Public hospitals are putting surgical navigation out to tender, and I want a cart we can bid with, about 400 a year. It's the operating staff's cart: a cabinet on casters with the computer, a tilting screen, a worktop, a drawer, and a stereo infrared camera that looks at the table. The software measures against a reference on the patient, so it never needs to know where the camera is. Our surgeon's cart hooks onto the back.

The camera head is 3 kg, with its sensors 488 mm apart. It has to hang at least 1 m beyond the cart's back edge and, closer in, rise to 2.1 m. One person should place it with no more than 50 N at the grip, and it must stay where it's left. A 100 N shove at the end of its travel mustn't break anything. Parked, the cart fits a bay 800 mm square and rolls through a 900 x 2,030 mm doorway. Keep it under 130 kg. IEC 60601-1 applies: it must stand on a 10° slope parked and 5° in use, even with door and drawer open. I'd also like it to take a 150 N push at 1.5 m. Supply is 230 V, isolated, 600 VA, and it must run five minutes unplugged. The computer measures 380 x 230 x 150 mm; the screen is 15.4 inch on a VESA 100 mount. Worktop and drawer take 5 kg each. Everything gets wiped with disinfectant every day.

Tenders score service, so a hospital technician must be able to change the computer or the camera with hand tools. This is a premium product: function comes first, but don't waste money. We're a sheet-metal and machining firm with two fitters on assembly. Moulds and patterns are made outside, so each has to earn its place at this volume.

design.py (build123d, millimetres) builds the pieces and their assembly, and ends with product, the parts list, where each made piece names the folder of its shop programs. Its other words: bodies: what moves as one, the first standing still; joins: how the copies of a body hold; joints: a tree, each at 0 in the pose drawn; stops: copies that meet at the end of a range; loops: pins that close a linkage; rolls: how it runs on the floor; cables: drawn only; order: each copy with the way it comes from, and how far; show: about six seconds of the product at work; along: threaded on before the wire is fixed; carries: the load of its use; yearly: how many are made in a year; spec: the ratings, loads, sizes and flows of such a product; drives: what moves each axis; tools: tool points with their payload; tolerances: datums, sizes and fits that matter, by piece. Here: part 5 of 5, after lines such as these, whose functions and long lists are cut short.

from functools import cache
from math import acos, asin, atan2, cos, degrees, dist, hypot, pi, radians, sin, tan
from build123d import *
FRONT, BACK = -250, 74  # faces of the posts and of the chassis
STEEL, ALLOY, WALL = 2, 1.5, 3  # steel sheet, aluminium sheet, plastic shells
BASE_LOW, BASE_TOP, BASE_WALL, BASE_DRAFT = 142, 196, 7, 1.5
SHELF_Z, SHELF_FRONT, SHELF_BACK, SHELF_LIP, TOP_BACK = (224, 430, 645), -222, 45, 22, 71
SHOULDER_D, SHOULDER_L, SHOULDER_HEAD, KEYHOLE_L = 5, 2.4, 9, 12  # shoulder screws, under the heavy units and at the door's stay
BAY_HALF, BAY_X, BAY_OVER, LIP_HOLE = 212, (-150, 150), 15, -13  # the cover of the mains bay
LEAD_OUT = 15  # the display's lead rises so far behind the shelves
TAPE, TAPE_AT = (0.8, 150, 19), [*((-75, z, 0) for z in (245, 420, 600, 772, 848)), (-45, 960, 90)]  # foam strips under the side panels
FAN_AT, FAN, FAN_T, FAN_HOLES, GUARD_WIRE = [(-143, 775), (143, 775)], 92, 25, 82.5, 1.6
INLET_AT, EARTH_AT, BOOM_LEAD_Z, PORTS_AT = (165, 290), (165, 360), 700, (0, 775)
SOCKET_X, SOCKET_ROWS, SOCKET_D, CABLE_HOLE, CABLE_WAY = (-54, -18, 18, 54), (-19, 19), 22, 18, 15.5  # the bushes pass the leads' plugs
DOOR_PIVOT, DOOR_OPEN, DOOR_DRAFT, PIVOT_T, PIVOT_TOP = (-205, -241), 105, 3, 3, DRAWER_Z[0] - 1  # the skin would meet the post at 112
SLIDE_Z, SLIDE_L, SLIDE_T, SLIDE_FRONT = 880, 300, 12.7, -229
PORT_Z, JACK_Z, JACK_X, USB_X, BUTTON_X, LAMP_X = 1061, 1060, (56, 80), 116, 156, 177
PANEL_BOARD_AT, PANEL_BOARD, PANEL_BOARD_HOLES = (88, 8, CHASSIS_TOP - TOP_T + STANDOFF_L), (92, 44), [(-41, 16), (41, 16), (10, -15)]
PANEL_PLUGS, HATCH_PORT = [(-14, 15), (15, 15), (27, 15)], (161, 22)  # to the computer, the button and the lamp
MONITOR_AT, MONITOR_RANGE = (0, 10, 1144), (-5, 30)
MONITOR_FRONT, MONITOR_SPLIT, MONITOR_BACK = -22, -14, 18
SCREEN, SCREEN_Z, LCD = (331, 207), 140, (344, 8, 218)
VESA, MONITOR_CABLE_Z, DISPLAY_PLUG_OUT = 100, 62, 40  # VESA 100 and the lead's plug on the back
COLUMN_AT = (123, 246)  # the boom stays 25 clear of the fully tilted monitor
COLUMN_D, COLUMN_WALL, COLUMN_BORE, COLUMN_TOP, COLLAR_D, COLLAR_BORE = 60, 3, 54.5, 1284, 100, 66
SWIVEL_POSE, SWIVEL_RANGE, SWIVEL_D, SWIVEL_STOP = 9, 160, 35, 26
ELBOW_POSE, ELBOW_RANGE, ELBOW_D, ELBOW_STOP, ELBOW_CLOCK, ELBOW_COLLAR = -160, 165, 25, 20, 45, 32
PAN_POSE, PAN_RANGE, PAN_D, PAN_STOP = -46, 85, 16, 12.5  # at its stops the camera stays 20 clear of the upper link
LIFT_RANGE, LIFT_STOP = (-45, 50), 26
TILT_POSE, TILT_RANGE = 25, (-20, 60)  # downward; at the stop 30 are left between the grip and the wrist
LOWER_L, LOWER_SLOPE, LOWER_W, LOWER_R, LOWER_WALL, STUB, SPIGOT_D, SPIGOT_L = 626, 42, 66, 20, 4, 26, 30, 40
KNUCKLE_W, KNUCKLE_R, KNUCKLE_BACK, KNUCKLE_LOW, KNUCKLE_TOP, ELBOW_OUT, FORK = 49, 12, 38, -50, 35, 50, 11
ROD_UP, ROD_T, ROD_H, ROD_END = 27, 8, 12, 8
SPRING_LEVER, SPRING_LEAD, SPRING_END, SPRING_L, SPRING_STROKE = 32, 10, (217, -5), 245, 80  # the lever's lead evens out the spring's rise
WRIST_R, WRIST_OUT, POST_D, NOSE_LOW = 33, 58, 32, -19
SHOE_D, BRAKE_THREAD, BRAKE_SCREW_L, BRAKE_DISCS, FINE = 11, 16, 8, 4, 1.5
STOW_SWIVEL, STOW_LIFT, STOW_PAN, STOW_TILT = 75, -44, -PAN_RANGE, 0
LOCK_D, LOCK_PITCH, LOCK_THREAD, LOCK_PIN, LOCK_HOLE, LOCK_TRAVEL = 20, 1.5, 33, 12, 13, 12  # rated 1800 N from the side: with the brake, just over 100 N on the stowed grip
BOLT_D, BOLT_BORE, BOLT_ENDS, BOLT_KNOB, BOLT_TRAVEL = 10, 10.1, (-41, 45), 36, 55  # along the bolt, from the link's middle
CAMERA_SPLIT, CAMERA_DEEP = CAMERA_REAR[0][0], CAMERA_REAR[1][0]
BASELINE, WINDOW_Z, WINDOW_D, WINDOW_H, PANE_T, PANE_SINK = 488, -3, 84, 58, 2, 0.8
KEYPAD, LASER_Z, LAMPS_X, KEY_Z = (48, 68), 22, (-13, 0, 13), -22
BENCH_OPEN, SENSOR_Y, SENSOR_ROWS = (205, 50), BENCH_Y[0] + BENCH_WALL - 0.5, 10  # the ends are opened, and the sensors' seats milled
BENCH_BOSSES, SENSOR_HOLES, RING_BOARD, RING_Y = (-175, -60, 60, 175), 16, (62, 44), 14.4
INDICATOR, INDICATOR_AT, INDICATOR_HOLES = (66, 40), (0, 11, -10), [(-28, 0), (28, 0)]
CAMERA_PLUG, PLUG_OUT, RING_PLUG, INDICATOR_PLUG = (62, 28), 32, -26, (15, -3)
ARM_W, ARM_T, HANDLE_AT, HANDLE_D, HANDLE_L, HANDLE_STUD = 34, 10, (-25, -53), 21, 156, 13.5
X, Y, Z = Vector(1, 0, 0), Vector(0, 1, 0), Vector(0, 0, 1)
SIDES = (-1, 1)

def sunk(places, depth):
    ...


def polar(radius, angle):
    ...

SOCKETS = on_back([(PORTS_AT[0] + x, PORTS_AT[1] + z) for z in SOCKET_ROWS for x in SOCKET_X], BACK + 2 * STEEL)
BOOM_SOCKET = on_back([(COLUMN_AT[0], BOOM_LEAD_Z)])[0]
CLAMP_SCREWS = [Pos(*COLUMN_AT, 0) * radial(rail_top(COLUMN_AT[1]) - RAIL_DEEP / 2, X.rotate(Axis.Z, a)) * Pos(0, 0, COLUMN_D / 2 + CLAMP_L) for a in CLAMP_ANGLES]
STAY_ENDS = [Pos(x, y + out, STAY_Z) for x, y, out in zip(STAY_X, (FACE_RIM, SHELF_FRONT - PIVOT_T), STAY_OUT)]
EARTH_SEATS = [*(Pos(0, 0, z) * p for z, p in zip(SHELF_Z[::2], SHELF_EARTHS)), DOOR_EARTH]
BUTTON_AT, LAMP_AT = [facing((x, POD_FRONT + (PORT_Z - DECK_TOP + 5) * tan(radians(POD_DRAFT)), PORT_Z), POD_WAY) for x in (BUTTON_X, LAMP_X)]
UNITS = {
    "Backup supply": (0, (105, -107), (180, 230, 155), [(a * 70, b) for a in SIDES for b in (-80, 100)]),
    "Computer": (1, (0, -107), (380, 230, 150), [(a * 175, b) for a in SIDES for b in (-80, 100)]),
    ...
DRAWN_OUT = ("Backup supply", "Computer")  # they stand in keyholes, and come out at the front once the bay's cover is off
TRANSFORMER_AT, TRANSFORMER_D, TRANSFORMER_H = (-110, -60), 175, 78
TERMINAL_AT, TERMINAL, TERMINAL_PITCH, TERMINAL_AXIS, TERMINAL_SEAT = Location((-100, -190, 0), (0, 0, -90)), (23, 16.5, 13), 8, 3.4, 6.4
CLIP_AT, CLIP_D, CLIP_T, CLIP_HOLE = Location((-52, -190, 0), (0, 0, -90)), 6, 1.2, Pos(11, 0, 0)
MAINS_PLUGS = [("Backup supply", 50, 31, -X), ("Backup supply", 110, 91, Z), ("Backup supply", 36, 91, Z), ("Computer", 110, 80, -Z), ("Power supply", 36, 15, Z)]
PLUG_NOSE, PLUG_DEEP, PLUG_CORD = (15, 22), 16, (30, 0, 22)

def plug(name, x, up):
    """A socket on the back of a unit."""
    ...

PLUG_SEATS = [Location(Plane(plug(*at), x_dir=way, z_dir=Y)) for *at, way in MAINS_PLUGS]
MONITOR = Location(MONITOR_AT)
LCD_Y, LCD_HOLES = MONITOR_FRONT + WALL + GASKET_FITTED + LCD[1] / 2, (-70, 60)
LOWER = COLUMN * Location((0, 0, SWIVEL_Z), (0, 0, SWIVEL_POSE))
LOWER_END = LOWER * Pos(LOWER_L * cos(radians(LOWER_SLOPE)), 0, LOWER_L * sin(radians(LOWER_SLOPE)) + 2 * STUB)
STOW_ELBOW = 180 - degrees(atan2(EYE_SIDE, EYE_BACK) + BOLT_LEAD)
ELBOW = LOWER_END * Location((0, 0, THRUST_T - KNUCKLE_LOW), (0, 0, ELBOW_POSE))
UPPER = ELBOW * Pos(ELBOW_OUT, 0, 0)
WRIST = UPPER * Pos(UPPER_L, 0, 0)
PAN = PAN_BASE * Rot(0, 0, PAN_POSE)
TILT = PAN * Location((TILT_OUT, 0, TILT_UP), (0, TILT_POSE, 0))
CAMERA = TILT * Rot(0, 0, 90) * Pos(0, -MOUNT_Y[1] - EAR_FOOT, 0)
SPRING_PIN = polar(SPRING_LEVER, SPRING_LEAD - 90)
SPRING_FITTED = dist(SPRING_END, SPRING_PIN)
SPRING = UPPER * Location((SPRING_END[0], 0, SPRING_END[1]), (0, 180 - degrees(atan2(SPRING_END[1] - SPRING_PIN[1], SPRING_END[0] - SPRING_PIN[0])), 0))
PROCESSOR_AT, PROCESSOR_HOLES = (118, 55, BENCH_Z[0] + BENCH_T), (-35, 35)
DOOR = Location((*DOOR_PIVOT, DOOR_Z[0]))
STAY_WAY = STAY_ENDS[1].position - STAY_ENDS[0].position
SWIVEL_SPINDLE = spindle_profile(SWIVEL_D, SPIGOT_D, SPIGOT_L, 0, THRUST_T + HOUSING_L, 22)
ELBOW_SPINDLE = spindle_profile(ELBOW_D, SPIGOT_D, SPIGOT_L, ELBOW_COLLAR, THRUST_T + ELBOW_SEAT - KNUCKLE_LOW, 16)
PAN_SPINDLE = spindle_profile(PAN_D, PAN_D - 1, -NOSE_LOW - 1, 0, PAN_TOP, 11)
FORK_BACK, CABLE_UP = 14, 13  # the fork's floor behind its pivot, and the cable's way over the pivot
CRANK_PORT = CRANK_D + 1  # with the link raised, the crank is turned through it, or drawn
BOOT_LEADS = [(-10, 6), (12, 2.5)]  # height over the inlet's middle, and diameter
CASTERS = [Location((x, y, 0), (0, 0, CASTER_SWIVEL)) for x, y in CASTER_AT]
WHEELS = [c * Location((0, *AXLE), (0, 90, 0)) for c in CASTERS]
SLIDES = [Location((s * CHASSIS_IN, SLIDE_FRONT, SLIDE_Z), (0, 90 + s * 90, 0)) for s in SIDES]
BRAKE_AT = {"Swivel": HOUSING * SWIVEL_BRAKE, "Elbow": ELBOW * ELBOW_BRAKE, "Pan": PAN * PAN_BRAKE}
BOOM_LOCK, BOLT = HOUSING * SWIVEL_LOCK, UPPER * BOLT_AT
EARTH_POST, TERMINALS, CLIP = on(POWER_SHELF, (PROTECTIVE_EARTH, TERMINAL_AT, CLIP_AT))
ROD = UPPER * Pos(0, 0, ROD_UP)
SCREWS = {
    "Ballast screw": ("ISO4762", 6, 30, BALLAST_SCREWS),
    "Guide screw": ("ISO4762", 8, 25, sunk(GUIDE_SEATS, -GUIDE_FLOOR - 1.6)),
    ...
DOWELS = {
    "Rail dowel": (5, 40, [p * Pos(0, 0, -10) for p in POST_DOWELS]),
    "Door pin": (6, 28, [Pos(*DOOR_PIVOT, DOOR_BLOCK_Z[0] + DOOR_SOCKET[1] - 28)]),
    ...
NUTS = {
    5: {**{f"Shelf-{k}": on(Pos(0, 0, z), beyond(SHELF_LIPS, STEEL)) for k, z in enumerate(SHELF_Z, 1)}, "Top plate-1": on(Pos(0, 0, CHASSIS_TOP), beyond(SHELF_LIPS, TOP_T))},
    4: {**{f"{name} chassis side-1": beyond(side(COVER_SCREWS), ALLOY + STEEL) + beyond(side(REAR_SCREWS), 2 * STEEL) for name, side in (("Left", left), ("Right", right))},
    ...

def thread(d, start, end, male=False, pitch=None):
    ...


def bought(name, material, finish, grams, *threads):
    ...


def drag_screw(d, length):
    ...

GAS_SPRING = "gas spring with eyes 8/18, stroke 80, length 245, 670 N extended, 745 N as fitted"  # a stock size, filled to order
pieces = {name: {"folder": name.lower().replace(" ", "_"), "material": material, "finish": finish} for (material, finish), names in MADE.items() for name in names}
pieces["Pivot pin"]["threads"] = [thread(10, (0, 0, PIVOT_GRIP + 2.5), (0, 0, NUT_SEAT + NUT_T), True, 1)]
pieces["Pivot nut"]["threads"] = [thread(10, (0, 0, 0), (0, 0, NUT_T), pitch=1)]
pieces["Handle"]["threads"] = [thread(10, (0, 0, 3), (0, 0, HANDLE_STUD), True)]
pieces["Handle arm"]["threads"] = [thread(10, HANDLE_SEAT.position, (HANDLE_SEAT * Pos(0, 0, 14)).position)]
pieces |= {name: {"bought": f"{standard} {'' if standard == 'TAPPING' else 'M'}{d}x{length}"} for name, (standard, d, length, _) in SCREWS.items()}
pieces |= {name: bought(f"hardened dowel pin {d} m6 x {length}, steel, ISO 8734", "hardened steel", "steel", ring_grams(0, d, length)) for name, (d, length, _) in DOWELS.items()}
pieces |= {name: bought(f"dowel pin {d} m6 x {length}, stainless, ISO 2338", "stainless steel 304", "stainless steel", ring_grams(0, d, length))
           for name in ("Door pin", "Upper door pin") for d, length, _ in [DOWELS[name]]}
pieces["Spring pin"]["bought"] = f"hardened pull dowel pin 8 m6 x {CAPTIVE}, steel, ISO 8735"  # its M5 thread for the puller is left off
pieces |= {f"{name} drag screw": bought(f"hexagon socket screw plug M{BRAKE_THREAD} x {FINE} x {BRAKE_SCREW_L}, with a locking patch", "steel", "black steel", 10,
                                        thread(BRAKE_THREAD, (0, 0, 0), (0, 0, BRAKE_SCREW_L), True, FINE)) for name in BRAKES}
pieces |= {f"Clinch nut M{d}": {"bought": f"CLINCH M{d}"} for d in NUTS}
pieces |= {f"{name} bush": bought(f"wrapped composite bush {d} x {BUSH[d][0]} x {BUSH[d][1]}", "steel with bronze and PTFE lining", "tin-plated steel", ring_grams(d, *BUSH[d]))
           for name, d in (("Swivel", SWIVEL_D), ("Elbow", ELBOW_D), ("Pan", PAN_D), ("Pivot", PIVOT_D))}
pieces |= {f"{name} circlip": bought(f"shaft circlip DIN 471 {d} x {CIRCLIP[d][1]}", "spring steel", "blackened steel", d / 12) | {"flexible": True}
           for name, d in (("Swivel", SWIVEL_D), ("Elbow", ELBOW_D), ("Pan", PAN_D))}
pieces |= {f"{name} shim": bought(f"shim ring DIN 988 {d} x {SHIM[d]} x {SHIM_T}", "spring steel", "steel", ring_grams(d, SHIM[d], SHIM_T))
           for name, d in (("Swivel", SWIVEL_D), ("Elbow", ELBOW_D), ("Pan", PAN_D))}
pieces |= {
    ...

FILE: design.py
    "Port plug": bought(f"silicone plug for a {CRANK_PORT} mm hole", "silicone", "#868b8a rubber", 3),
    "Pivot lock screw": drag_screw(3, 6),
    "Gas spring tube": bought(GAS_SPRING, "mild steel S235", "black paint", 98),
    "Gas spring rod": bought(GAS_SPRING, "steel C35", "chrome", 68),
    "Rod bush": bought("flanged plain bush 6 x 8 x 4, flange 12, plastic", "PA6", "dark grey plastic", 0.2),
    "Disc spring": bought("disc spring 25 x 12.2 x 0.9, free height 1.6, 570 N as fitted", "spring steel", "blackened steel", 2.6),
    "Infrared sensor": bought("infrared camera module with lens and band-pass filter, 5 V 2 W", "aluminium", "black anodised aluminium", 95,
                              *(thread(3, (s * SENSOR_HOLES, 0, -s * SENSOR_ROWS), (s * SENSOR_HOLES, 8, -s * SENSOR_ROWS)) for s in SIDES)),
    "Illuminator spacer": bought("hexagon standoff M3 x 12, male and female", "brass", "nickel", 2.4, thread(3, (0, 0, 0), (0, 0, -4), True), thread(3, (0, 0, 12), (0, 0, 5))),
    "Lens seal": bought("self-adhesive foam ring 16 x 22 x 2", "foam", "black rubber", 0.1),
    "Light pipe": bought("flanged light pipe 3.9 x 10", "PC", "clear", 0.2),
    "Key cap": bought("self-adhesive silicone key dome 9 x 2", "silicone", "#1b1a52 rubber", 0.1),
    "Aiming laser": bought("laser module 8 x 20, 635 nm, 1 mW, class 2, 5 V", "brass", "brass", 6),
    "Image processor": bought("stereo image processor module 12 V 6 W", "aluminium", "aluminium", 110, *(thread(3, (x, 0, 0), (x, 0, 7)) for x in PROCESSOR_HOLES)),
}


def each(*names):
    """Copies by name: "Nut" is Nut-1, or every one of a screw or dowel; ("Nut", 2, 4) is Nut-2 to Nut-4."""
    found = []
    for name in names:
        name, *span = (name, 1, len({**SCREWS, **DOWELS}.get(name, [[0]])[-1])) if isinstance(name, str) else name
        found += [f"{name}-{k}" for k in range(span[0], span[-1] + 1)]
    return found


def nuts_in(*sheets):
    """The clinch nuts in these sheets, each with its sheet and seat."""
    return [(f"Clinch nut M{d}-{k}", host, seat) for d, hosts in NUTS.items()
            for k, (host, seat) in enumerate(((host, seat) for host, seats in hosts.items() for seat in seats), 1) if not sheets or host in each(*sheets)]


def xyz(vector):
    return [round(v, 4) + 0 for v in vector]


def turned(frame, vector):
    return (frame * Pos(vector)).position - frame.position


def hinge(name, parent, body, frame, axis, span=None, **more):
    return {"name": name, "type": "hinge", "on": parent, "moves": body, "at": xyz(frame.position), "axis": xyz(turned(frame, axis)), **({"range": list(span)} if span else {}), **more}


def slide(name, parent, body, frame, axis, span, **more):
    return hinge(name, parent, body, frame, axis, span, **more) | {"type": "slide"}


def about(reach, pose):
    return -reach - pose, reach - pose


CORNERS = ("front left", "front right", "rear left", "rear right")
bodies = {
    "frame": each("Base"),
    "lower link": each("Lower link", ("Link stub", 1, 2), ("Spigot pin", 1, 2), ("Catch", 2), ("Catch screw", 3, 4),
                       *(f"{joint} {part}" for joint in ("Swivel", "Elbow") for part in ("spindle", "thrust washer", "shim", "circlip", "stop pin"))),
    "swivel lock": each("Boom lock pin"),
    "elbow": each("Elbow knuckle", ("Elbow bush", 1, 2), "Elbow shoe", ("Brake spring", 5, 8), "Elbow drag screw", "Elbow cap", "Elbow cap O-ring",
                  ("Pivot bush", 1, 2), ("Rod pin", 1), "Trim crank", "Crank pin", "Crank set screw"),
    "upper link": each("Upper link", "Link cover", "Link cover screw", "Cover pin", "Port plug", ("Spring block", 1, 2), "Block screw", "Trim screw", "Spring pin", "Lift stop pin",
                       ("Pivot pin", 1, 2), ("Disc spring", 1, 4), ("Pivot nut", 1, 2), ("Pivot lock screw", 1, 2), ("Friction washer", 1, 4), "Bolt guide", "Bolt guide screw"),
    "stow bolt": each("Stow bolt", "Bolt thumb screw"),
    "levelling rod": each("Levelling rod", ("Rod bush", 1, 4)),
    "spring tube": each("Gas spring tube"),
    "spring rod": each("Gas spring rod"),
    "wrist": each("Wrist knuckle", "Wrist cap", "Wrist cap screw", ("Pivot bush", 3, 4), ("Rod pin", 2), "Pan spindle", "Pan thrust washer", "Pan shim", "Pan circlip", "Pan stop pin"),
    "pan head": each("Pan post", ("Pan bush", 1, 2), "Pan shoe", ("Brake spring", 9, 12), "Pan drag screw", "Tilt head", ("Head set screw", 1, 2), ("Torque insert shaft", 3, 4)),
    "camera": each("Optical bench", ("Bench bush", 1, 3), "Camera front", "Camera back", ("Camera window", 1, 2), "Camera panel", ("End guard", 1, 2), ("Infrared sensor", 1, 2),
                   ("Illuminator board", 1, 2), ("Illuminator spacer", 1, 4), "Indicator board", "Aiming laser", "Image processor", "Handle arm", "Handle", "Handle collar",
                   ("Lens hood", 1, 2), ("Lens window", 1, 2), ("Lens seal", 1, 2), ("Light pipe", 1, 3), "Key cap", "Sensor pin", "Sensor screw", ("Camera back screw", 1, 4), ("Shell grommet", 1, 4),
                   ("Hinge ear", 3, 4), ("Torque insert housing", 3, 4), ("Tilt stop pin", 3, 4), ("Ear screw", 5, 8), "Camera plate", "Camera socket", "Camera socket nut", "Camera plug",
                   "Camera screw", "Arm screw", "Illuminator screw", "Processor screw", "Indicator screw", "Camera front screw", "Guard screw"),
    "monitor": each("Display bracket", "VESA plate", "Display", "Display controller", "Bezel", "Monitor back", ("Hinge ear", 1, 2), ("Torque insert housing", 1, 2),
                    ("Tilt stop pin", 1, 2), ("Ear screw", 1, 4), ("Display washer", 1, 4), "Display screw", "Controller screw", "Monitor back screw", "Bezel screw",
                    "Display gasket", "Display socket", "Display socket nut", "Display plug") + [nut for nut, *_ in nuts_in("Display bracket")],
    "door": each("Door skin", "Door pan", ("Door block", 1, 2), "Door screw", "Strike plate", ("Earth screw", 3), ("Earth screw washer", 3),
                 "Stay rail", ("Stay screw", 1, 5), ("Shoulder screw", 9)) + [nut for nut, *_ in nuts_in("Door pan")],
    "door stay": each("Door stay"),
    "left middle rail": each("Slide middle rail"),
    "right middle rail": each(("Slide middle rail", 2)),
    "drawer": each("Drawer tray", "Drawer front", "Drawer front screw", ("Slide drawer rail", 1, 2), "Tray screw", "Keyboard"),
    **{f"{corner} fork": each(("Caster fork", k)) for k, corner in enumerate(CORNERS, 1)},
    **{f"{corner} wheels": each(("Caster wheels", k), ("Caster tyre", 2 * k - 1, 2 * k)) for k, corner in enumerate(CORNERS, 1)},
}


def join(how, host, *names):
    return [[name, *each(host), how] for name in each(*names)]


LEFT_TAPES, RIGHT_TAPES = [("Panel tape", k * len(TAPE_AT) + 1, (k + 1) * len(TAPE_AT)) for k in (0, 1)]
joins = [
    *join("weld", "Column", "Column foot"), *join("weld", "Lower link", ("Link stub", 1, 2)),
    *join("weld", "Lower pivot", "Door pin"), *join("weld", "Upper pivot", "Upper door pin"),
    # The dowels are bonded with retaining compound; the spring block's is left dry, and the upper link's cheeks keep it in.
    *join("glue", ("Link stub", 1), "Swivel stop pin"), *join("glue", ("Link stub", 2), "Elbow stop pin"),
    *join("glue", "Elbow knuckle", ("Rod pin", 1)), *join("glue", "Trim crank", "Crank pin"), *join("glue", "Upper link", "Lift stop pin", "Cover pin"),
    *join("glue", "Wrist knuckle", ("Rod pin", 2), "Pan stop pin"),
    *(j for k in range(1, 5) for j in join("glue", ("Hinge ear", k), ("Tilt stop pin", k))),
    *join("press", "Swivel housing", ("Swivel bush", 1, 2)), *join("press", ("Link stub", 1), "Swivel spindle"), *join("press", ("Link stub", 2), "Elbow spindle"),
    *(j for k in (1, 2) for j in join("press", ("Link stub", k), ("Spigot pin", k)) + join("press", ("Post", k), ("Rail dowel", k))),
    *join("press", "Elbow knuckle", ("Elbow bush", 1, 2), ("Pivot bush", 1, 2)),
    *join("press", "Elbow knuckle", "Elbow cap O-ring"), *join("press", "Elbow cap", "Elbow cap O-ring"),  # the squeezed ring holds the cap, which pulls off by hand
    *join("press", "Levelling rod", ("Rod bush", 1, 4)), *join("press", "Wrist knuckle", ("Pivot bush", 3, 4), "Pan spindle"), *join("press", "Pan post", ("Pan bush", 1, 2)),
    # The torque inserts' shafts and housings are knurled where they are pressed in, and drawn smooth
    *join("press", "Monitor hinge head", ("Torque insert shaft", 1, 2)), *join("press", "Tilt head", ("Torque insert shaft", 3, 4)),
    *(j for k in range(1, 5) for j in join("press", ("Hinge ear", k), ("Torque insert housing", k))),
    *(j for host in ("Left side cover", ("Side panel", 1)) for j in join("glue", host, LEFT_TAPES)),
    *(j for host in ("Right side cover", ("Side panel", 2)) for j in join("glue", host, RIGHT_TAPES)),
    *join("glue", "Door pan", "Door skin", "Strike plate"), *join("glue", "Bezel", "Display gasket"),
    *join("glue", "Camera front", ("Camera window", 1, 2), "Camera panel", "Aiming laser"),
    *(j for k in (1, 2) for j in join("glue", ("Lens hood", k), ("Camera window", k), ("Lens window", k), ("Lens seal", k))),
    *join("glue", "Camera panel", "Key cap", ("Light pipe", 1, 3)), *join("glue", ("Shelf", 3), "Cable clamp"), *join("press", "Optical bench", "Sensor pin"),
    *join("press", "Left chassis side", ("Shelf pin", 1, 8)), *join("press", "Right chassis side", ("Shelf pin", 9, 16)), *join("press", "Shelf", "Protective earth stud"),
    *([f"Mains plug-{k}", f"{owner}-1", "press"] for k, (owner, *_) in enumerate(MAINS_PLUGS, 1)),
    *([nut, host, "press"] for nut, host, _ in nuts_in()),  # the sheet flows into their groove as they are pressed home
    *join("press", "Top plate", "Cable bush"), *join("press", "Hatch", ("Cable bush", 2)), *join("press", "Column", ("Cable bush", 3)),  # they snap in
    *join("press", "Optical bench", ("Bench bush", 1, 3)),  # they snap in
    *join("press", "Upper link", "Port plug"), *join("press", "Deck", "Cord hole plug"), *join("press", "Mains inlet", "Inlet boot"), *join("press", "Camera back", ("Shell grommet", 1, 4)),
    *join("glue", "Deck", ("Deck seal", 1, 2), "Pedestal seal"), *join("glue", "Handle", "Handle collar"),
    *join("rests", "Drawer tray", "Keyboard"),  # it lies loose and is lifted out for use; here it only travels with the drawer
]

UNFOLDED = {"elbow": -ELBOW_POSE}
STOWED = {"swivel": STOW_SWIVEL - SWIVEL_POSE, "elbow": round(STOW_ELBOW - ELBOW_POSE, 2), "pan": STOW_PAN - PAN_POSE, "tilt": STOW_TILT - TILT_POSE, "lift": STOW_LIFT}
joints = [
    hinge("swivel", "frame", "lower link", LOWER, Z, about(SWIVEL_RANGE, SWIVEL_POSE), holds_by=each("Swivel shoe", "Swivel spindle")),
    hinge("elbow", "lower link", "elbow", ELBOW, Z, about(ELBOW_RANGE, ELBOW_POSE), holds_by=each("Elbow shoe", "Elbow spindle")),
    slide("swivel lock", "frame", "swivel lock", BOOM_LOCK, Z, (-LOCK_TRAVEL, 0), after={"swivel": STOWED["swivel"]}, holds_by=each("Boom lock body", "Boom lock pin")),
    hinge("lift", "elbow", "upper link", UPPER, -Y, LIFT_RANGE, after=UNFOLDED, holds_by=each("Friction washer", "Elbow knuckle")),
    slide("stow bolt", "upper link", "stow bolt", BOLT, Z, (-BOLT_TRAVEL, 0), after=STOWED, holds_by=each("Bolt thumb screw", "Bolt guide")),
    hinge("wrist", "upper link", "wrist", WRIST, Y),
    hinge("levelling rod", "elbow", "levelling rod", ROD, -Y),
    hinge("spring eye", "upper link", "spring tube", SPRING, Y),
    slide("gas spring", "spring tube", "spring rod", SPRING, X, (round(SPRING_L - SPRING_STROKE - SPRING_FITTED, 1), round(SPRING_L - SPRING_FITTED, 1))),
    hinge("pan", "wrist", "pan head", PAN, Z, about(PAN_RANGE, PAN_POSE), holds_by=each("Pan shoe", "Pan spindle")),
    hinge("tilt", "pan head", "camera", TILT, Y, [a - TILT_POSE for a in TILT_RANGE], holds_by=each(("Torque insert housing", 3), ("Torque insert shaft", 3))),
    hinge("monitor tilt", "frame", "monitor", MONITOR, -X, MONITOR_RANGE, holds_by=each("Torque insert housing", "Torque insert shaft")),
    # A push of 2 mm past the shut position trips the latch, which throws the door open; the range leaves that push out
    hinge("door", "frame", "door", DOOR, -Z, (0, DOOR_OPEN), holds_by=each("Magnetic push latch", "Strike plate")),
    hinge("door stay", "door", "door stay", STAY_ENDS[0], Z),
    # The drawer's travel is given as two halves; the slides' own end stops and hold-in detents are undrawn
    *(slide(f"{side} slide", "frame", f"{side} middle rail", place, -Y, (0, SLIDE_L / 2), after={"drawer": SLIDE_L / 2}) for side, place in zip(("left", "right"), SLIDES)),
    slide("drawer", "left middle rail", "drawer", SLIDES[0], -Y, (0, SLIDE_L / 2)),
    # Each caster's pedal locks its swivel and its wheels; they are given as released
    *(hinge(f"{corner} swivel", "frame", f"{corner} fork", caster * Pos(0, 0, BASE_LOW - 20), Z) for corner, caster in zip(CORNERS, CASTERS)),
    *(hinge(f"{corner} wheels", f"{corner} fork", f"{corner} wheels", wheel, Z) for corner, wheel in zip(CORNERS, WHEELS)),
]
STOPS = {
    "swivel": ("Swivel stop pin", "Swivel housing"), "elbow": ("Elbow stop pin", "Elbow knuckle"), "lift": ("Lift stop pin", "Elbow knuckle"),
    "pan": ("Pan stop pin", "Pan post"), "tilt": (("Tilt stop pin", 4), "Tilt head"), "monitor tilt": (("Tilt stop pin", 2), "Monitor hinge head"),  # one of two pins each
}
stops = [{"joint": j["name"], "at": end, "between": each(*STOPS[j["name"]])} for j in joints if j["name"] in STOPS for end in j["range"]]
stops.append({"joint": "door", "at": DOOR_OPEN, "between": each("Door stay", ("Shoulder screw", 10))})
stops += [{"joint": "stow bolt", "at": end, "between": each("Bolt thumb screw", "Bolt guide")} for end in (-BOLT_TRAVEL, 0)]
loops = [{"between": pair_, "at": xyz(pin.position), "axis": xyz(turned(pin, Y))}
         for pair_, pin in ((["levelling rod", "wrist"], WRIST * Pos(0, 0, ROD_UP)), (["spring rod", "elbow"], UPPER * Pos(SPRING_PIN[0], 0, SPRING_PIN[1])))]
loops.append({"between": ["door stay", "frame"], "type": "slot", "at": xyz(STAY_ENDS[1].position - Z * SHOULDER_L / 2), "axis": xyz(Z), "along": xyz(STAY_WAY.normalized())})


# ---------------------------------------------------------------- wiring
def along(body, frame, *points):
    return [(body, (frame * Pos(*p)).position) for p in points]


def fixed(*points):
    return along("frame", Location(), *points)


def lead(d, corners, finish="black rubber"):
    """A cable along straight runs, bent at 3.6 diameters at each corner."""
    ways = [(b[1] - a[1]).normalized() for a, b in zip(corners, corners[1:])]
    through = [(*corners[0], ways[0])]
    for (body, corner), a, b in zip(corners[1:], ways, ways[1:]):
        run = 3.6 * d * tan(radians(a.get_angle(b)) / 2)
        through += [(body, corner - a * run, a), (body, corner + b * run, b)] if run > 0.5 else [(body, corner, b)]
    through.append((*corners[-1], ways[-1]))
    return {"d": d, "finish": finish, "through": [[body, xyz(point), xyz(way)] for body, point, way in through]}


def twin(corners, apart):
    """A red and a black wire side by side."""
    return [lead(1.4, [(body, point + apart * (s * 0.8)) for body, point in corners], f"{colour} plastic") for s, colour in zip(SIDES, ("red", "black"))]


def rear_way(start, end, y):
    """The way between two sockets, behind them at y."""
    return fixed(start, (start[0], y, start[2]), (end[0], y, end[2]), end)


def patch(d, start, end, y, finish="black rubber"):
    return lead(d, rear_way(start, end, y), finish)


def cord(k, run=0):
    """Where the cord leaves a mains plug, or so much further on."""
    return tuple((PLUG_SEATS[k] * Pos(PLUG_CORD) * Pos(run, 0, 0)).position)


def past_shelf(x, *heights):
    return [(x, 58, z) for z in heights]


def socket_back(k, right=0):
    x, _, z = SOCKETS[k].position
    return x + right, SOCKET_BACK, z


def computer_lead(start, reach, x, z):
    """From the connector panel: a service loop over the top shelf, back at x and z, and down behind the shelf."""
    return lead(4, fixed(start, (start[0], reach, start[2]), (x, reach, z), (x, LANE, z), (x, LANE, SHELF_Z[1] + 110), plug("Computer", x, 110)))


def field_lead(k, reach, x):
    start = socket_back(k)
    return lead(3, fixed(start, (start[0], reach, start[2]), (x, reach, 775), (x, 14, 775), (x, 54, SHELF_Z[2] + 55), plug("Field unit", x, 55)))


def fan_way(s):
    x, z = FAN_AT[s > 0][0] - s * 30, FAN_AT[s > 0][1] - 40
    start = plug("Fuse box", s * 20 - 10, 28)
    return fixed(start, (start[0], 22, start[2]), (s * 88, 22, 700), (s * 88, 22, z), (s * 88, -120, z), (x, -120, z), (x, BACK - FAN_T, z))


def pole(k, side, run=0):
    """In a pole of the terminal strip, or so far out in front of it."""
    return tuple((TERMINALS * Pos(k * TERMINAL_PITCH, side * (TERMINAL[1] / 2 - 6 + run), TERMINAL_AXIS)).position)


def winding(angle, z, out=0):
    x, y = polar(TRANSFORMER_D / 2 + out, angle)
    return TRANSFORMER_AT[0] + x, TRANSFORMER_AT[1] + y, z


def through_hatch(shift, x, end):
    """Down from the pod, behind the drawer and the shelves, beside the fan."""
    port = (HATCH_PORT[0] + shift, HATCH_PORT[1])
    return (*port, 1040), (*port, 965), (x, 58, 965), (x, 58, end[2] + 50), (end[0], 58, end[2]), end


def pigtail(x):
    return along("monitor", MONITOR, (x, MONITOR_BACK - 13, MONITOR_CABLE_Z), (x, -6, MONITOR_CABLE_Z), (x, -6, MONITOR_CABLE_Z + 18), (x, 4, SCREEN_Z - 32))


def panel_way(socket, rise, *rest):
    x, y, z = (Pos(*PANEL_BOARD_AT) * Pos(*PANEL_PLUGS[socket], 1.6)).position
    return fixed((x, y, z), (x, y, z + rise), *rest)


def camera_lead(d, *points):
    return lead(d, along("camera", CAMERA, *points))


LANE, CLIPPED = 62, (CLIP * Pos(0, 0, CLIP_D / 2 + CLIP_T)).position  # behind the shelves, 40 of straight plug from the computer; the cord in its clip
MAINS_Z, EARTH_Z = (INLET_AT[1] + z for z, _ in BOOT_LEADS)
INLET_BACK, SOCKET_BACK, CASE = BACK + STEEL - 22, BACK + 2 * STEEL - 18, (PROCESSOR_AT[0] - 45, PROCESSOR_AT[0] + 45, PROCESSOR_AT[2] + 16)
EARTH, EARTH_ENDS = "green and yellow plastic", [p.position for p in sunk(EARTH_SEATS, -2.7)]  # on the screws' heads: ring terminals and plugs are left off
RING_X, LAMPS_AT = BASELINE / 2 + RING_PLUG, (INDICATOR_PLUG[0], INDICATOR_AT[2] + INDICATOR_PLUG[1])
BUTTON_TAIL = BUTTON_AT * Pos(0, 0, -18)
# Rails: mains 230 V, 2.6 A: inlet with two-pole switch and fuses, isolation transformer 600 VA, backup supply, then computer (1.1 A) and power supply (0.8 A).
#        12 V, 12.5 A from the power supply, through the fuse box: tracker unit 2.5 A (fuse 4), field unit 3.3 A (5), system socket 3 A (4), two fans 0.22 A (1) each.
#        12 V, 1.2 A from the computer, with the video in the display's lead.
#        12 V, 1.5 A from the tracker unit, with the data pair in the boom's lead: image processor, which feeds and strobes both illuminators (12 V, 0.2 A each).
#        5 V from the image processor: both sensors 0.4 A each, indicator board, aiming laser. 5 V, 0.5 A from the computer: panel board, its USB socket, button and lamp.
# No axis is driven, so there is no stop button. One pole of the power button turns the backup supply's outlets on, and off when it is held; the other starts and stops the computer.
# By USB the computer hears of a mains failure or a flat battery, and turns the outlets off as it shuts down, so that nothing stays on the battery.
# Protective earth goes from the inlet to a stud of its own on the bottom shelf, between two nuts, and from there to the terminal strip.
# There it joins the secondary in the backup supply's three-core cord; that unit's outlets and cords carry it on to the computer and the power supply.
# The equipotential pin and the door's pan have their own wires and screws.
# The leads of the rear cover and of the connector panel have loops, so that either comes 200 out while it is plugged.
cables = [
    lead(6, fixed((INLET_AT[0], INLET_BACK, MAINS_Z), (INLET_AT[0], 24, MAINS_Z), (-10, 24, MAINS_Z), (-10, 24, 335), winding(60, 335, 48), winding(60, MAINS_Z, 48), winding(60, MAINS_Z))),
    lead(2.5, fixed((INLET_AT[0], INLET_BACK, EARTH_Z), (INLET_AT[0], 34, EARTH_Z), (INLET_AT[0], 34, 400))
         + along("frame", EARTH_POST, (0, 6, 176), (0, 6, 50), (0, 0, 32), (0, 0, 14)), EARTH),
    lead(2.5, fixed((EARTH_AT[0] + 3, BACK - 9, EARTH_AT[1]), (188, BACK - 9, EARTH_AT[1]), (188, BACK - 9, 206), (210, 58, 206), (210, 58, 262), (*tuple(EARTH_ENDS[0])[:2], 262),
                    tuple(EARTH_ENDS[0])), EARTH),
    lead(2.5, fixed(tuple(EARTH_ENDS[1]), tuple(EARTH_ENDS[1] + Z * 25), tuple(EARTH_ENDS[1] + X * 60 + Z * 70))
         + along("door", Location(), tuple(EARTH_ENDS[2] + Y * 18), tuple(EARTH_ENDS[2])), EARTH),
    lead(2.5, along("frame", EARTH_POST, (0, 4.6, 5.3), (0, 24, 5.3)) + fixed((-207, 52, pole(1, -1)[2]), (-207, *pole(1, -1)[1:]), pole(1, -1)), EARTH),
    *(lead(2.5, fixed(winding(angle, 250), winding(angle, 250, 15), pole(k, -1, run), pole(k, -1)), colour) for k, angle, run, colour in ((-1, 253, 30, "brown plastic"), (0, 245, 45, "blue plastic"))),
    *(lead(2.5, fixed(pole(k, 1), pole(k, 1, 12), tuple(CLIPPED - X * 14 - Y * (2.5 * k))), colour) for k, colour in zip((-1, 0, 1), ("brown plastic", "blue plastic", EARTH))),
    lead(6, fixed(tuple(CLIPPED - X * 14), (-6, CLIPPED.Y, CLIPPED.Z), (-6, -100, CLIPPED.Z), (-6, -40, cord(0)[2]), cord(0, 26), cord(0))),
    lead(6, fixed(cord(1), cord(1, 13), *past_shelf(cord(1)[0], 392, 436), cord(3, 12), cord(3))),
    lead(6, fixed(cord(2), cord(2, 13), *past_shelf(cord(2)[0], 392, cord(4, 55)[2]), cord(4, 55), cord(4))),
    patch(3, plug("Backup supply", 140, 140), plug("Computer", 140, 20), 56),
    lead(5, fixed(plug("Power supply", -12, 15), (-12, UNITS["Fuse box"][1][1] - UNITS["Fuse box"][2][1] / 2, SHELF_Z[2] + 15)), "red plastic"),
    patch(4, plug("Fuse box", -35, 10), plug("Tracker unit", -80, 10), 22, "red plastic"),
    patch(4, plug("Fuse box", 12, 10), plug("Field unit", 95, 10), 22, "red plastic"),
    lead(3, fixed(socket_back(7, -4), (SOCKET_X[3] - 4, -110, socket_back(7)[2]), (-2, -110, 700), (-2, 30, 700), (-2, 30, SHELF_Z[2] + 17), plug("Fuse box", -2, 17)), "red plastic"),
    *(wire for s in SIDES for wire in twin(fan_way(s), X + Y + Z)),
    patch(4, plug("Computer", -170, 110), plug("Tracker unit", -170, 30), 56),
    patch(4, plug("Computer", 160, 110), plug("Field unit", 160, 30), 56),
    *(computer_lead(socket_back(k), -80, SOCKET_X[k], 722) for k in range(4)),
    *(field_lead(4 + k, -150 + 8 * k, 170 - 18 * k) for k in range(3)),
    computer_lead(socket_back(7, 4), -90, 76, 732),
    lead(5.5, fixed(plug("Computer", 0, 125), *((0, SHELF_BACK + LEAD_OUT, z) for z in (SHELF_Z[1] + 125, SHELF_Z[2] + LIP_HOLE, 965)), (0, MONITOR_AT[1], 965))
         + along("frame", MONITOR, (0, 0, -26), (0, 84, -26)) + along("monitor", MONITOR, (0, 84, MONITOR_CABLE_Z), (0, MONITOR_BACK + DISPLAY_PLUG_OUT, MONITOR_CABLE_Z))),
    lead(2.5, pigtail(-2)), *twin(pigtail(2), X),
    lead(2.5, along("monitor", MONITOR, (26, 4, SCREEN_Z), (60, 4, SCREEN_Z), (60, LCD_Y + LCD[1] / 2, SCREEN_Z))),
    lead(3, panel_way(0, 17, (74, 46, 1074), (HATCH_PORT[0] - 3, 46, 1074), *through_hatch(-3, 195, plug("Computer", 175, 125)))),
    lead(2.5, fixed(tuple(BUTTON_TAIL.position - Z * 3), (HATCH_PORT[0] + 3, HATCH_PORT[1], 1054), *through_hatch(3, 201, plug("Backup supply", 188, 148)))),
    *twin(panel_way(1, 14, (BUTTON_X, 23, 1068), tuple((BUTTON_TAIL * Pos(0, 0, -12)).position), tuple(BUTTON_TAIL.position)), X + Y),
    *twin(panel_way(2, 9, (125, 28, 1064), (LAMP_X, 28, 1060), tuple((LAMP_AT * Pos(0, 0, -14)).position)), X - Y),
    lead(4, fixed(plug("Tracker unit", -100, 45), (-100, 40, SHELF_Z[2] + 45), (-100, 40, 825), (85, 38, 825), (85, 38, BOOM_LEAD_Z), (COLUMN_AT[0], 38, BOOM_LEAD_Z),
                  tuple((BOOM_SOCKET * Pos(0, 0, -15)).position))),
    # The boom's lead: its slim plugs pass every bore on the way, and a loop in the upper link gives the 25 mm that lowering takes
    lead(4, fixed(tuple((BOOM_SOCKET * Pos(0, 0, PLUG_OUT)).position), (*COLUMN_AT, BOOM_LEAD_Z), (*COLUMN_AT, COLUMN_TOP - 100))
         + along("lower link", LOWER, (0, 0, SPIGOT_L + 10)) + along("lower link", LOWER_END, (0, 0, -SPIGOT_L - 10))
         + along("elbow", ELBOW, (0, 0, CABLE_UP), (ELBOW_OUT - FORK_BACK, 0, CABLE_UP))
         + along("upper link", UPPER, (0, 0, 9), (42, 0, 8), (110, -21, 6), (330, -21, 6), (402, -21, 6), (402, -17, -26), (360, -13, -26), (360, -10, 6), (400, -8, 6), (440, 0, -23), (470, 0, -23))
         + along("wrist", WRIST, (0, 0, -26), (WRIST_OUT, 0, -26))
         + along("pan head", PAN, (0, 0, 165), (45, -30, 182))
         + along("camera", CAMERA, *((CAMERA_PLUG[0], CAMERA_DEEP + PLUG_OUT + y, CAMERA_PLUG[1]) for y in (22, 0)))),
    camera_lead(3, (CAMERA_PLUG[0], CAMERA_DEEP - 15, CAMERA_PLUG[1]), (CAMERA_PLUG[0], 56, CAMERA_PLUG[1]), (100, 56, CAMERA_PLUG[1]), (100, 56, CASE[2])),
    *(camera_lead(3, (x, 50, -11), (s * (BASELINE / 2 - 21), 50, -11)) for s, x in zip(SIDES, CASE)),
    *(camera_lead(2, (x, 46, -7), (s * RING_X, 46, WINDOW_Z), (s * RING_X, RING_Y + 1.6, WINDOW_Z)) for s, x in zip(SIDES, CASE)),
    camera_lead(2.5, (CASE[0], 41, LAMPS_AT[1]), (LAMPS_AT[0], 41, LAMPS_AT[1]), (LAMPS_AT[0], INDICATOR_AT[1] + 1.6, LAMPS_AT[1])),
    *twin(along("camera", CAMERA, (0, WALL + 20, LASER_Z), (0, 42, LASER_Z), (85, 42, LASER_Z), (85, 42, CASE[2])), turned(CAMERA, X - Y)),
]


# ---------------------------------------------------------------- order of assembly
def listed(names):
    return [n for name in names for n in ([name] if name[0] == "@" else each(name))]


def put(way, travel, *names, frame=Location()):
    return {"put": listed(names), "from": xyz(turned(frame, way)), "travel": travel}


def first(*names):
    return {"put": each(*names)}


def group(name, *steps):
    return {"group": name, "steps": list(steps)}


def drive(name, *span, via=()):
    """Screws, a step for each direction that they come from; via is the way out of the cabinet."""
    _, _, length, seats = SCREWS[name]
    steps = {}
    for copy in each((name, *span) if span else name):
        steps.setdefault(tuple(xyz(turned(seats[int(copy.split("-")[-1]) - 1], Z))), []).append(copy)
    return [{"put": set_, "path": [xyz(Vector(way) * (length + 2)), *map(xyz, via)]} if via else {"put": set_, "from": list(way), "travel": length + 2} for way, set_ in steps.items()]

def clinch(sheet):
    """Its clinch nuts, a step for each direction that they come from."""
    steps = {}
    for nut, _, seat in nuts_in(sheet):
        steps.setdefault(tuple(xyz(turned(seat, Z))), []).append(nut)
    return [{"put": set_, "from": list(way), "travel": 5} for way, set_ in steps.items()]


def from_both_sides(axis, travel, name, start=1, frame=Location()):
    return [put(axis * s, travel, (name, start + k), frame=frame) for k, s in enumerate(SIDES)]


def from_within(travel, name, left_, right_):
    """Two copies against the left wall and two against the right."""
    return [put(X, travel, (name, left_, left_ + 1)), put(-X, travel, (name, right_, right_ + 1))]


def inserts(start, axis, frame):
    """The torque inserts and the stop pins that tie two ears to their hinge head."""
    return [*(put(axis * s, 30, ("Torque insert housing", k), ("Torque insert shaft", k), frame=frame) for k, s in enumerate(SIDES, start)), *from_both_sides(axis, 20, "Tilt stop pin", start, frame)]


def brake(name, start):
    return [put(Z, 35, part, frame=BRAKE_AT[name]) for part in (f"{name} shoe", *(("Brake spring", start + k) for k in range(BRAKE_DISCS)), f"{name} drag screw")]


def moved(names, *moves):
    return {"put": listed(names), "path": [xyz(move) for move in moves]}


OUT = (Z * -60, Y * -340)
cabinet = [
    first("Base"), put(-Z, 60, "Ballast"), *drive("Ballast screw"), put(-Z, 10, ("Docking guide", 1, 2)), put(-Z, 15, ("Guide washer", 1, 2)), *drive("Guide screw"),
    put(Z, 20, ("Post", 1, 2)), *drive("Post screw"),
    group("lower pivot", first("Lower pivot"), put(Z, 10, "Door pin")), put(-Z, 30, "@lower pivot"), *drive("Lower pivot screw"),
    *(put(-Z, 30, ("Caster stem", k), ("Caster fork", k), ("Caster wheels", k), ("Caster tyre", 2 * k - 1, 2 * k)) for k in range(1, 5)),
    *(group(f"{side} side", first(sheet), *clinch(sheet), put(X * s, 10, ("Shelf pin", 8 * k + 1, 8 * k + 8)))
      for k, (side, sheet, s) in enumerate((("left", "Left chassis side", -1), ("right", "Right chassis side", 1)))),
    put(Z, 800, "@left side"), put(Z, 800, "@right side"), *drive("Floor screw"), *drive("Side screw"),
    group("power shelf", first("Shelf"), *clinch("Shelf"), put(-Z, 20, "Protective earth stud"), put(Z, 15, "Protective earth washer"),
          *(put(Z, 15, ("Protective earth nut", k)) for k in (1, 2)), *(put(Z, 20, part) for part in ("Transformer pad", "Isolation transformer", ("Transformer pad", 2), "Transformer disc")),
          *drive("Transformer bolt"), put(-Z, 20, "Transformer washer"), put(-Z, 15, "Transformer nut"),
          put(Z, 20, "Terminal strip", "Cord clip"), *drive("Terminal screw"), *drive("Clip screw"), put(Z, 5, "Earth screw washer"), *drive("Earth screw", 1)),
    group("computer shelf", first(("Shelf", 2)), *clinch(("Shelf", 2))),
    group("tracker shelf", first(("Shelf", 3)), *clinch(("Shelf", 3)), put(Z, 20, "Tracker unit", "Power supply", "Field unit", "Fuse box", "Magnetic push latch"),
          *drive("Unit screw"), *drive("Latch screw"), put(Z, 5, ("Earth screw washer", 2)), *drive("Earth screw", 2), put(Y, 17, ("Mains plug", 5), "Cable clamp")),
    *(moved([f"@{name} shelf"], Z * 9, Y * -320) for name in ("power", "computer", "tracker")),
    group("top plate", first("Top plate"), *clinch("Top plate"), put(-Z, 10, "Cable bush")),
    put(Z, 30, "@top plate"), *drive("Shelf screw"),
    *(group(name.lower(), first(name), put(-Z, 10, ("Shoulder screw", 4 * k + 1, 4 * k + 4))) for k, name in enumerate(DRAWN_OUT)),
    *(moved([f"@{name.lower()}"], Y * -KEYHOLE_L, Z * 6, Y * -260) for name in DRAWN_OUT), put(Y, 70, ("Mains plug", 1, 4)), put(-Y, 40, "Bay cover"), *drive("Bay screw"),
    group("deck", first("Deck"), put(Z, 25, "Power button", "Power lamp", frame=BUTTON_AT), put(-Z, 20, "Power button nut", "Power lamp nut", frame=BUTTON_AT),
          put(Z, 10, "Cord hole plug"), *from_both_sides(X, 20, "Deck seal")),
    put(Z, 90, "@deck"), *drive("Deck screw", via=OUT),
    group("hatch", first("Hatch"), put(Z, 10, ("Cable bush", 2), ("Standoff", 1, 3)), *drive("Standoff screw", 1, 3), put(Z, 10, "Panel board"), *drive("Standoff screw", 4, 6)),
    moved(["@hatch"], Z * -90, OUT[1]), *drive("Hatch screw", via=OUT),
    group("connectors", first("Connector panel"), put(Y, 25, "Network socket", "USB socket", "Video socket", "Footswitch socket", "Emitter socket", ("Instrument socket", 1, 2), "System socket"),
          put(-Y, 20, ("Socket nut", 1, 8))),
    group("rear cover", first("Rear cover"), *clinch("Rear cover"), put(-Y, 10, ("Fan", 1, 2)),
          put(-Y, 10, ("Fan guard", 1, 2)), *drive("Fan screw"),
          put(Y, 30, "Mains inlet", "Earth stud", ("Camera socket", 2), ("Cable wrap", 1, 2)), put(-Y, 20, "Earth washer"), put(-Y, 20, "Earth nut", ("Camera socket nut", 2)),
          *drive("Inlet screw"), put(-Y, 30, "Inlet boot"), *drive("Wrap screw")),
    put(Y, 250, "@rear cover"), *drive("Cover screw", 7, 14), put(Y, 250, "@connectors"), *drive("Cover screw", 15, 18), put(Z, 20, "Bin"), *drive("Bin screw"),
    group("column", first("Column foot"), put(Z, 20, "Column"), put(-Y, 10, ("Cable bush", 3))), put(Y, 120, "@column"), *drive("Foot screw"),
    group("top rail", first("Top rail"), put(Y, 10, "Catch"), *drive("Catch screw", 1, 2)),
    put(Z, 35, "Rail dowel"), put(Z, 280, "@top rail"), *(moved([("Rail shim", k)], Y * 70, X * (40 * s)) for k, s in enumerate(SIDES, 1)), *drive("Rail screw", via=OUT),
    *(put(Z, 50, ("Column clamp screw", k), frame=seat) for k, seat in enumerate(CLAMP_SCREWS, 1)), put(Y, 15, ("Camera plug", 2)),
]
monitor = [
    group("bezel", first("Bezel"), put(Y, 20, "Display gasket")),
    group("monitor back", first("Monitor back"), put(Y, 15, "Display socket"), put(-Y, 15, "Display socket nut")),
    group("screen mount", first("VESA plate"), put(-Z, 20, ("Hinge ear", 1, 2)), *drive("Ear screw", 1, 4), put(-Z, 40, "Monitor hinge head"), *inserts(1, X, MONITOR)),
    group("monitor", first("Display bracket"), *clinch("Display bracket"), put(-Y, 20, "Display controller"), *drive("Controller screw"), *from_within(10, "Display washer", 1, 3),
          put(-Y, 20, "Display"), *drive("Display screw"),
          put(Y, 50, "@monitor back"), put(Y, 60, "@screen mount"), *drive("Monitor back screw"), put(-Y, 30, "@bezel"), *drive("Bezel screw")),
    put(Z, 70, "Pedestal"), put(Z, 20, "@monitor"), *drive("Pedestal bolt", via=OUT), {"put": each("Pedestal seal"), "in_place": "poured"}, put(Y, 15, "Display plug"),
]
covers = [
    group("door", first("Door pan"), *clinch("Door pan"), put(-Y, 20, ("Door block", 1, 2)), *drive("Door screw"), put(Y, 10, "Strike plate", ("Earth screw washer", 3)),
          *drive("Earth screw", 3), put(Y, 20, "Stay rail"), *drive("Stay screw", 1, 5), put(-Y, 30, "Door skin"),
          put(Z, 10, "Door stay"), put(Z, 10, ("Shoulder screw", 9)), put(Z, 10, "Stay bracket"), put(-Z, 10, ("Shoulder screw", 10))),
    moved(["@door"], Z * 18, Y * -60), *drive("Stay screw", 6, 8, via=(Y * 80 - Z * 35, X * -320)),
    group("upper pivot", first("Upper pivot"), put(-Z, 10, "Upper door pin")),
    moved(["@upper pivot"], X * 0.5 + Z * 70, Y * -90), *drive("Upper pivot screw", via=(X * 30, Z * 70, Y * -90)),
    group("drawer", first("Drawer tray"), put(-Y, 20, "Drawer front"), *drive("Drawer front screw"),
          *(put(X * s, 20, *((f"Slide {part} rail", k) for part in ("cabinet", "middle", "drawer"))) for k, s in enumerate(SIDES, 1)), *drive("Tray screw"), put(Z, 100, "Keyboard")),
    put(-Y, 340, "@drawer"), *drive("Slide screw"),
    put(Y, 250, "Left side cover", "Right side cover"), *drive("Cover screw", 1, 6), put(-X, 30, LEFT_TAPES), put(X, 30, RIGHT_TAPES), *from_both_sides(X, 30, "Side panel"),
]
boom = [
    group("swivel housing", first("Swivel housing"), *from_both_sides(Z, 35, "Swivel bush")),
    group("elbow knuckle", first("Elbow knuckle"), put(-Z, 15, "Elbow bush"), put(Z, 65, ("Elbow bush", 2)), *from_both_sides(Y, 20, "Pivot bush", 1, UPPER)),
    group("elbow cap", first("Elbow cap"), {"put": each("Elbow cap O-ring"), "in_place": "opened"}),
    group("boom lock", first("Boom lock body", "Boom lock pin"), put(-Z, 30, "Boom lock nut", frame=BOOM_LOCK)),
    group("lower link", first("Lower link"), put(-Z, 40, "Link stub"), put(Z, 40, ("Link stub", 2)), put(Y, 10, ("Catch", 2), frame=LOWER), *drive("Catch screw", 3, 4),
          put(-Z, 45, "Swivel spindle", "Swivel stop pin"), put(-Z, 200, "Swivel thrust washer"), put(-Z, 200, "@swivel housing"), put(-Z, 10, "Swivel shim"),
          put(-Z, 10, "Swivel circlip"), *brake("Swivel", 1), put(Z, 30, "@boom lock", frame=BOOM_LOCK),
          put(Z, 45, "Elbow spindle", "Elbow stop pin"), put(-Y, 25, ("Spigot pin", 1, 2), frame=LOWER), put(Z, 50, "Elbow thrust washer"),
          put(Z, 50, "@elbow knuckle"), put(Z, 55, "Elbow shim"), put(Z, 55, "Elbow circlip"), *brake("Elbow", 5), put(Z, 10, "@elbow cap")),
    put(Z, 80, "@lower link"), *drive("Housing screw"),
    group("levelling rod", first("Levelling rod"), *from_both_sides(Y, 10, "Rod bush", 1, UPPER), *from_both_sides(Y, 10, "Rod bush", 3, UPPER)),
    put(Z, 30, "@levelling rod"), put(Y, 55, ("Rod pin", 1), frame=UPPER),
    group("trim crank", first("Trim crank"), put(-Y, 15, "Crank pin", frame=UPPER)),
    put(X, 60, "Gas spring tube", "Gas spring rod", frame=UPPER), put(Y, 35, "@trim crank", frame=UPPER), put(-Z, 10, "Crank set screw"),
    put(-Z, 70, "Spring block"), put(Y, 45, "Spring pin", frame=UPPER),
    group("pan post", first("Pan post"), *from_both_sides(Z, 20, "Pan bush")),
    group("wrist", first("Wrist knuckle"), *from_both_sides(Y, 20, "Pivot bush", 3, UPPER), put(Z, 25, "Pan spindle", "Pan stop pin"), put(Z, 120, "Pan thrust washer"),
          put(Z, 120, "@pan post"), put(Z, 10, "Pan shim"), put(Z, 10, "Pan circlip"),
          put(Z, 35, "Tilt head"), *from_both_sides(Y, 12, "Head set screw", 1, PAN), *brake("Pan", 9), put(-Z, 10, "Wrist cap"), *drive("Wrist cap screw")),
    put(X, 60, "@wrist", frame=UPPER), put(Y, 55, ("Rod pin", 2), frame=UPPER),
    put(Z, 100, "Upper link"), put(-X, 70, ("Friction washer", 1, 2), frame=UPPER), put(X, 70, ("Friction washer", 3, 4), frame=UPPER),
    put(-Y, 75, ("Pivot pin", 1, 2), frame=UPPER), *(put(Y, 12, ("Disc spring", k), ("Disc spring", k + 2), frame=UPPER) for k in (1, 2)),
    put(Y, 12, ("Pivot nut", 1, 2), frame=UPPER), put(Z, 10, ("Pivot lock screw", 1, 2)), put(Y, 65, "Lift stop pin", "Cover pin", "Port plug", frame=UPPER),
    group("trim block", first(("Spring block", 2)), *drive("Trim screw")), put(-Z, 70, "@trim block"), *drive("Block screw"), put(-Z, 20, "Link cover"), *drive("Link cover screw"),
    group("stow bolt", first("Bolt guide"), put(Z, 90, "Stow bolt", frame=BOLT), put(Y, 15, "Bolt thumb screw", frame=BOLT)), put(Y, 20, "@stow bolt", frame=UPPER), *drive("Bolt guide screw"),
]
camera = [
    *(group(f"window {k}", first(("Lens hood", k)), put(-Y, 10, ("Camera window", k), ("Lens window", k), frame=CAMERA), put(Y, 10, ("Lens seal", k), frame=CAMERA)) for k in (1, 2)),
    group("camera front", first("Camera front"), put(-Y, 15, "@window 1", "@window 2", "Camera panel", frame=CAMERA), put(-Y, 15, ("Light pipe", 1, 3), "Key cap", frame=CAMERA),
          put(Y, 50, "Aiming laser", "Indicator board", frame=CAMERA), *drive("Indicator screw")),
    group("camera back", first("Camera back"), put(Y, 20, "Camera socket", frame=CAMERA), put(-Y, 15, "Camera socket nut", frame=CAMERA),
          put(Y, 10, ("Shell grommet", 1, 4), frame=CAMERA)),
    group("camera", first("Optical bench"), put(-Y, 10, ("Bench bush", 1, 3), "Sensor pin", frame=CAMERA), put(Z, 45, "Image processor", frame=CAMERA), *drive("Processor screw"),
          put(Y, 60, ("Infrared sensor", 1, 2), frame=CAMERA), *drive("Sensor screw"),
          put(-Y, 15, ("Illuminator spacer", 1, 4), frame=CAMERA), put(-Y, 15, ("Illuminator board", 1, 2), frame=CAMERA), *drive("Illuminator screw"),
          put(-Y, 40, "@camera front", frame=CAMERA), *drive("Camera front screw"),
          put(Y, 45, "@camera back", frame=CAMERA), put(Y, 15, ("Camera back screw", 1, 4), frame=CAMERA), put(Y, 40, ("End guard", 1, 2), frame=CAMERA), *drive("Guard screw")),
    group("camera plate", first("Camera plate"), put(Y, 20, ("Hinge ear", 3, 4), frame=CAMERA), *drive("Ear screw", 5, 8), put(-Z, 50, "Handle arm", frame=CAMERA),
          *drive("Arm screw"), put(-Z, 15, "Handle"), put(-Z, HANDLE_L + 5, "Handle collar")),
    put(-Y, 50, "@camera plate", frame=CAMERA), *inserts(3, Y, TILT),
    moved(["@camera"], *(turned(CAMERA, way) for way in (Y * -5, Z * 6, Y * -130))), *drive("Camera screw"), put(Y, 10, "Camera plug", frame=CAMERA),
]
order = cabinet + monitor + covers + boom + camera  # the cables are drawn in as each part goes on, and have no steps

product = {
    "name": "Surgical navigation cart", "yearly": 400, "pieces": pieces, "bodies": bodies, "joins": joins, "joints": joints, "stops": stops, "loops": loops,
    # Stowed, the cart is 675 x 705 x 1920 and stands on 15 degrees; with the boom stretched any way, on 9.5, and on 7 with door and loaded drawer open as well.
    "rolls": {"along": xyz(turned(CASTERS[0], Y)), "wheels": [[f"{corner} wheels", f"Caster tyre-{2 * k}"] for k, corner in enumerate(CORNERS, 1)]},
    "tolerances": {f"{name} spindle": {"features": [{"at": [profile[3][0], 0, profile[0][1] / 2], "size": "js6"}]}  # the pressed spigots
                   for name, profile in (("Swivel", SWIVEL_SPINDLE), ("Elbow", ELBOW_SPINDLE), ("Pan", PAN_SPINDLE))},
    "drives": [],  # every axis is set by hand
    "cables": cables, "order": order,
    "show": [
        {"move": {"roll": 250}, "seconds": 0.6},
        {"move": {"swivel": 70, "elbow": 150, "monitor tilt": 20}, "seconds": 1.2},
        {"move": {"lift": 48, "pan": 100, "tilt": 25, "drawer": 150, "left slide": 150, "right slide": 150}, "seconds": 1},
        {"light": True, "seconds": 0.4},
        {"move": {"lift": -15, "pan": 15, "tilt": -30, "door": 90}, "seconds": 1},
        {"move": STOWED | {"lift": 0, "monitor tilt": 0, "door": 0, "drawer": 0, "left slide": 0, "right slide": 0}, "seconds": 1.2},
        {"move": {"lift": STOW_LIFT}, "seconds": 0.6},
        {"move": {"stow bolt": -BOLT_TRAVEL, "swivel lock": -LOCK_TRAVEL}, "seconds": 0.4},
    ],
    "tools": [{"on": "Tilt head-1", "at": xyz(CAMERA.position), "payload_kg": 3}],  # the payload is the drawn camera with its mount and handle, and nothing on top of it
    "carries": [{"on": ["Drawer tray-1"], "newtons": 50}, {"on": ["Deck-1"], "newtons": 50}],
    "spec": {"grams": 100000, "volts": 230, "watts": 600, "mates": [["Display bracket-1", "VESA 100"]]},
}
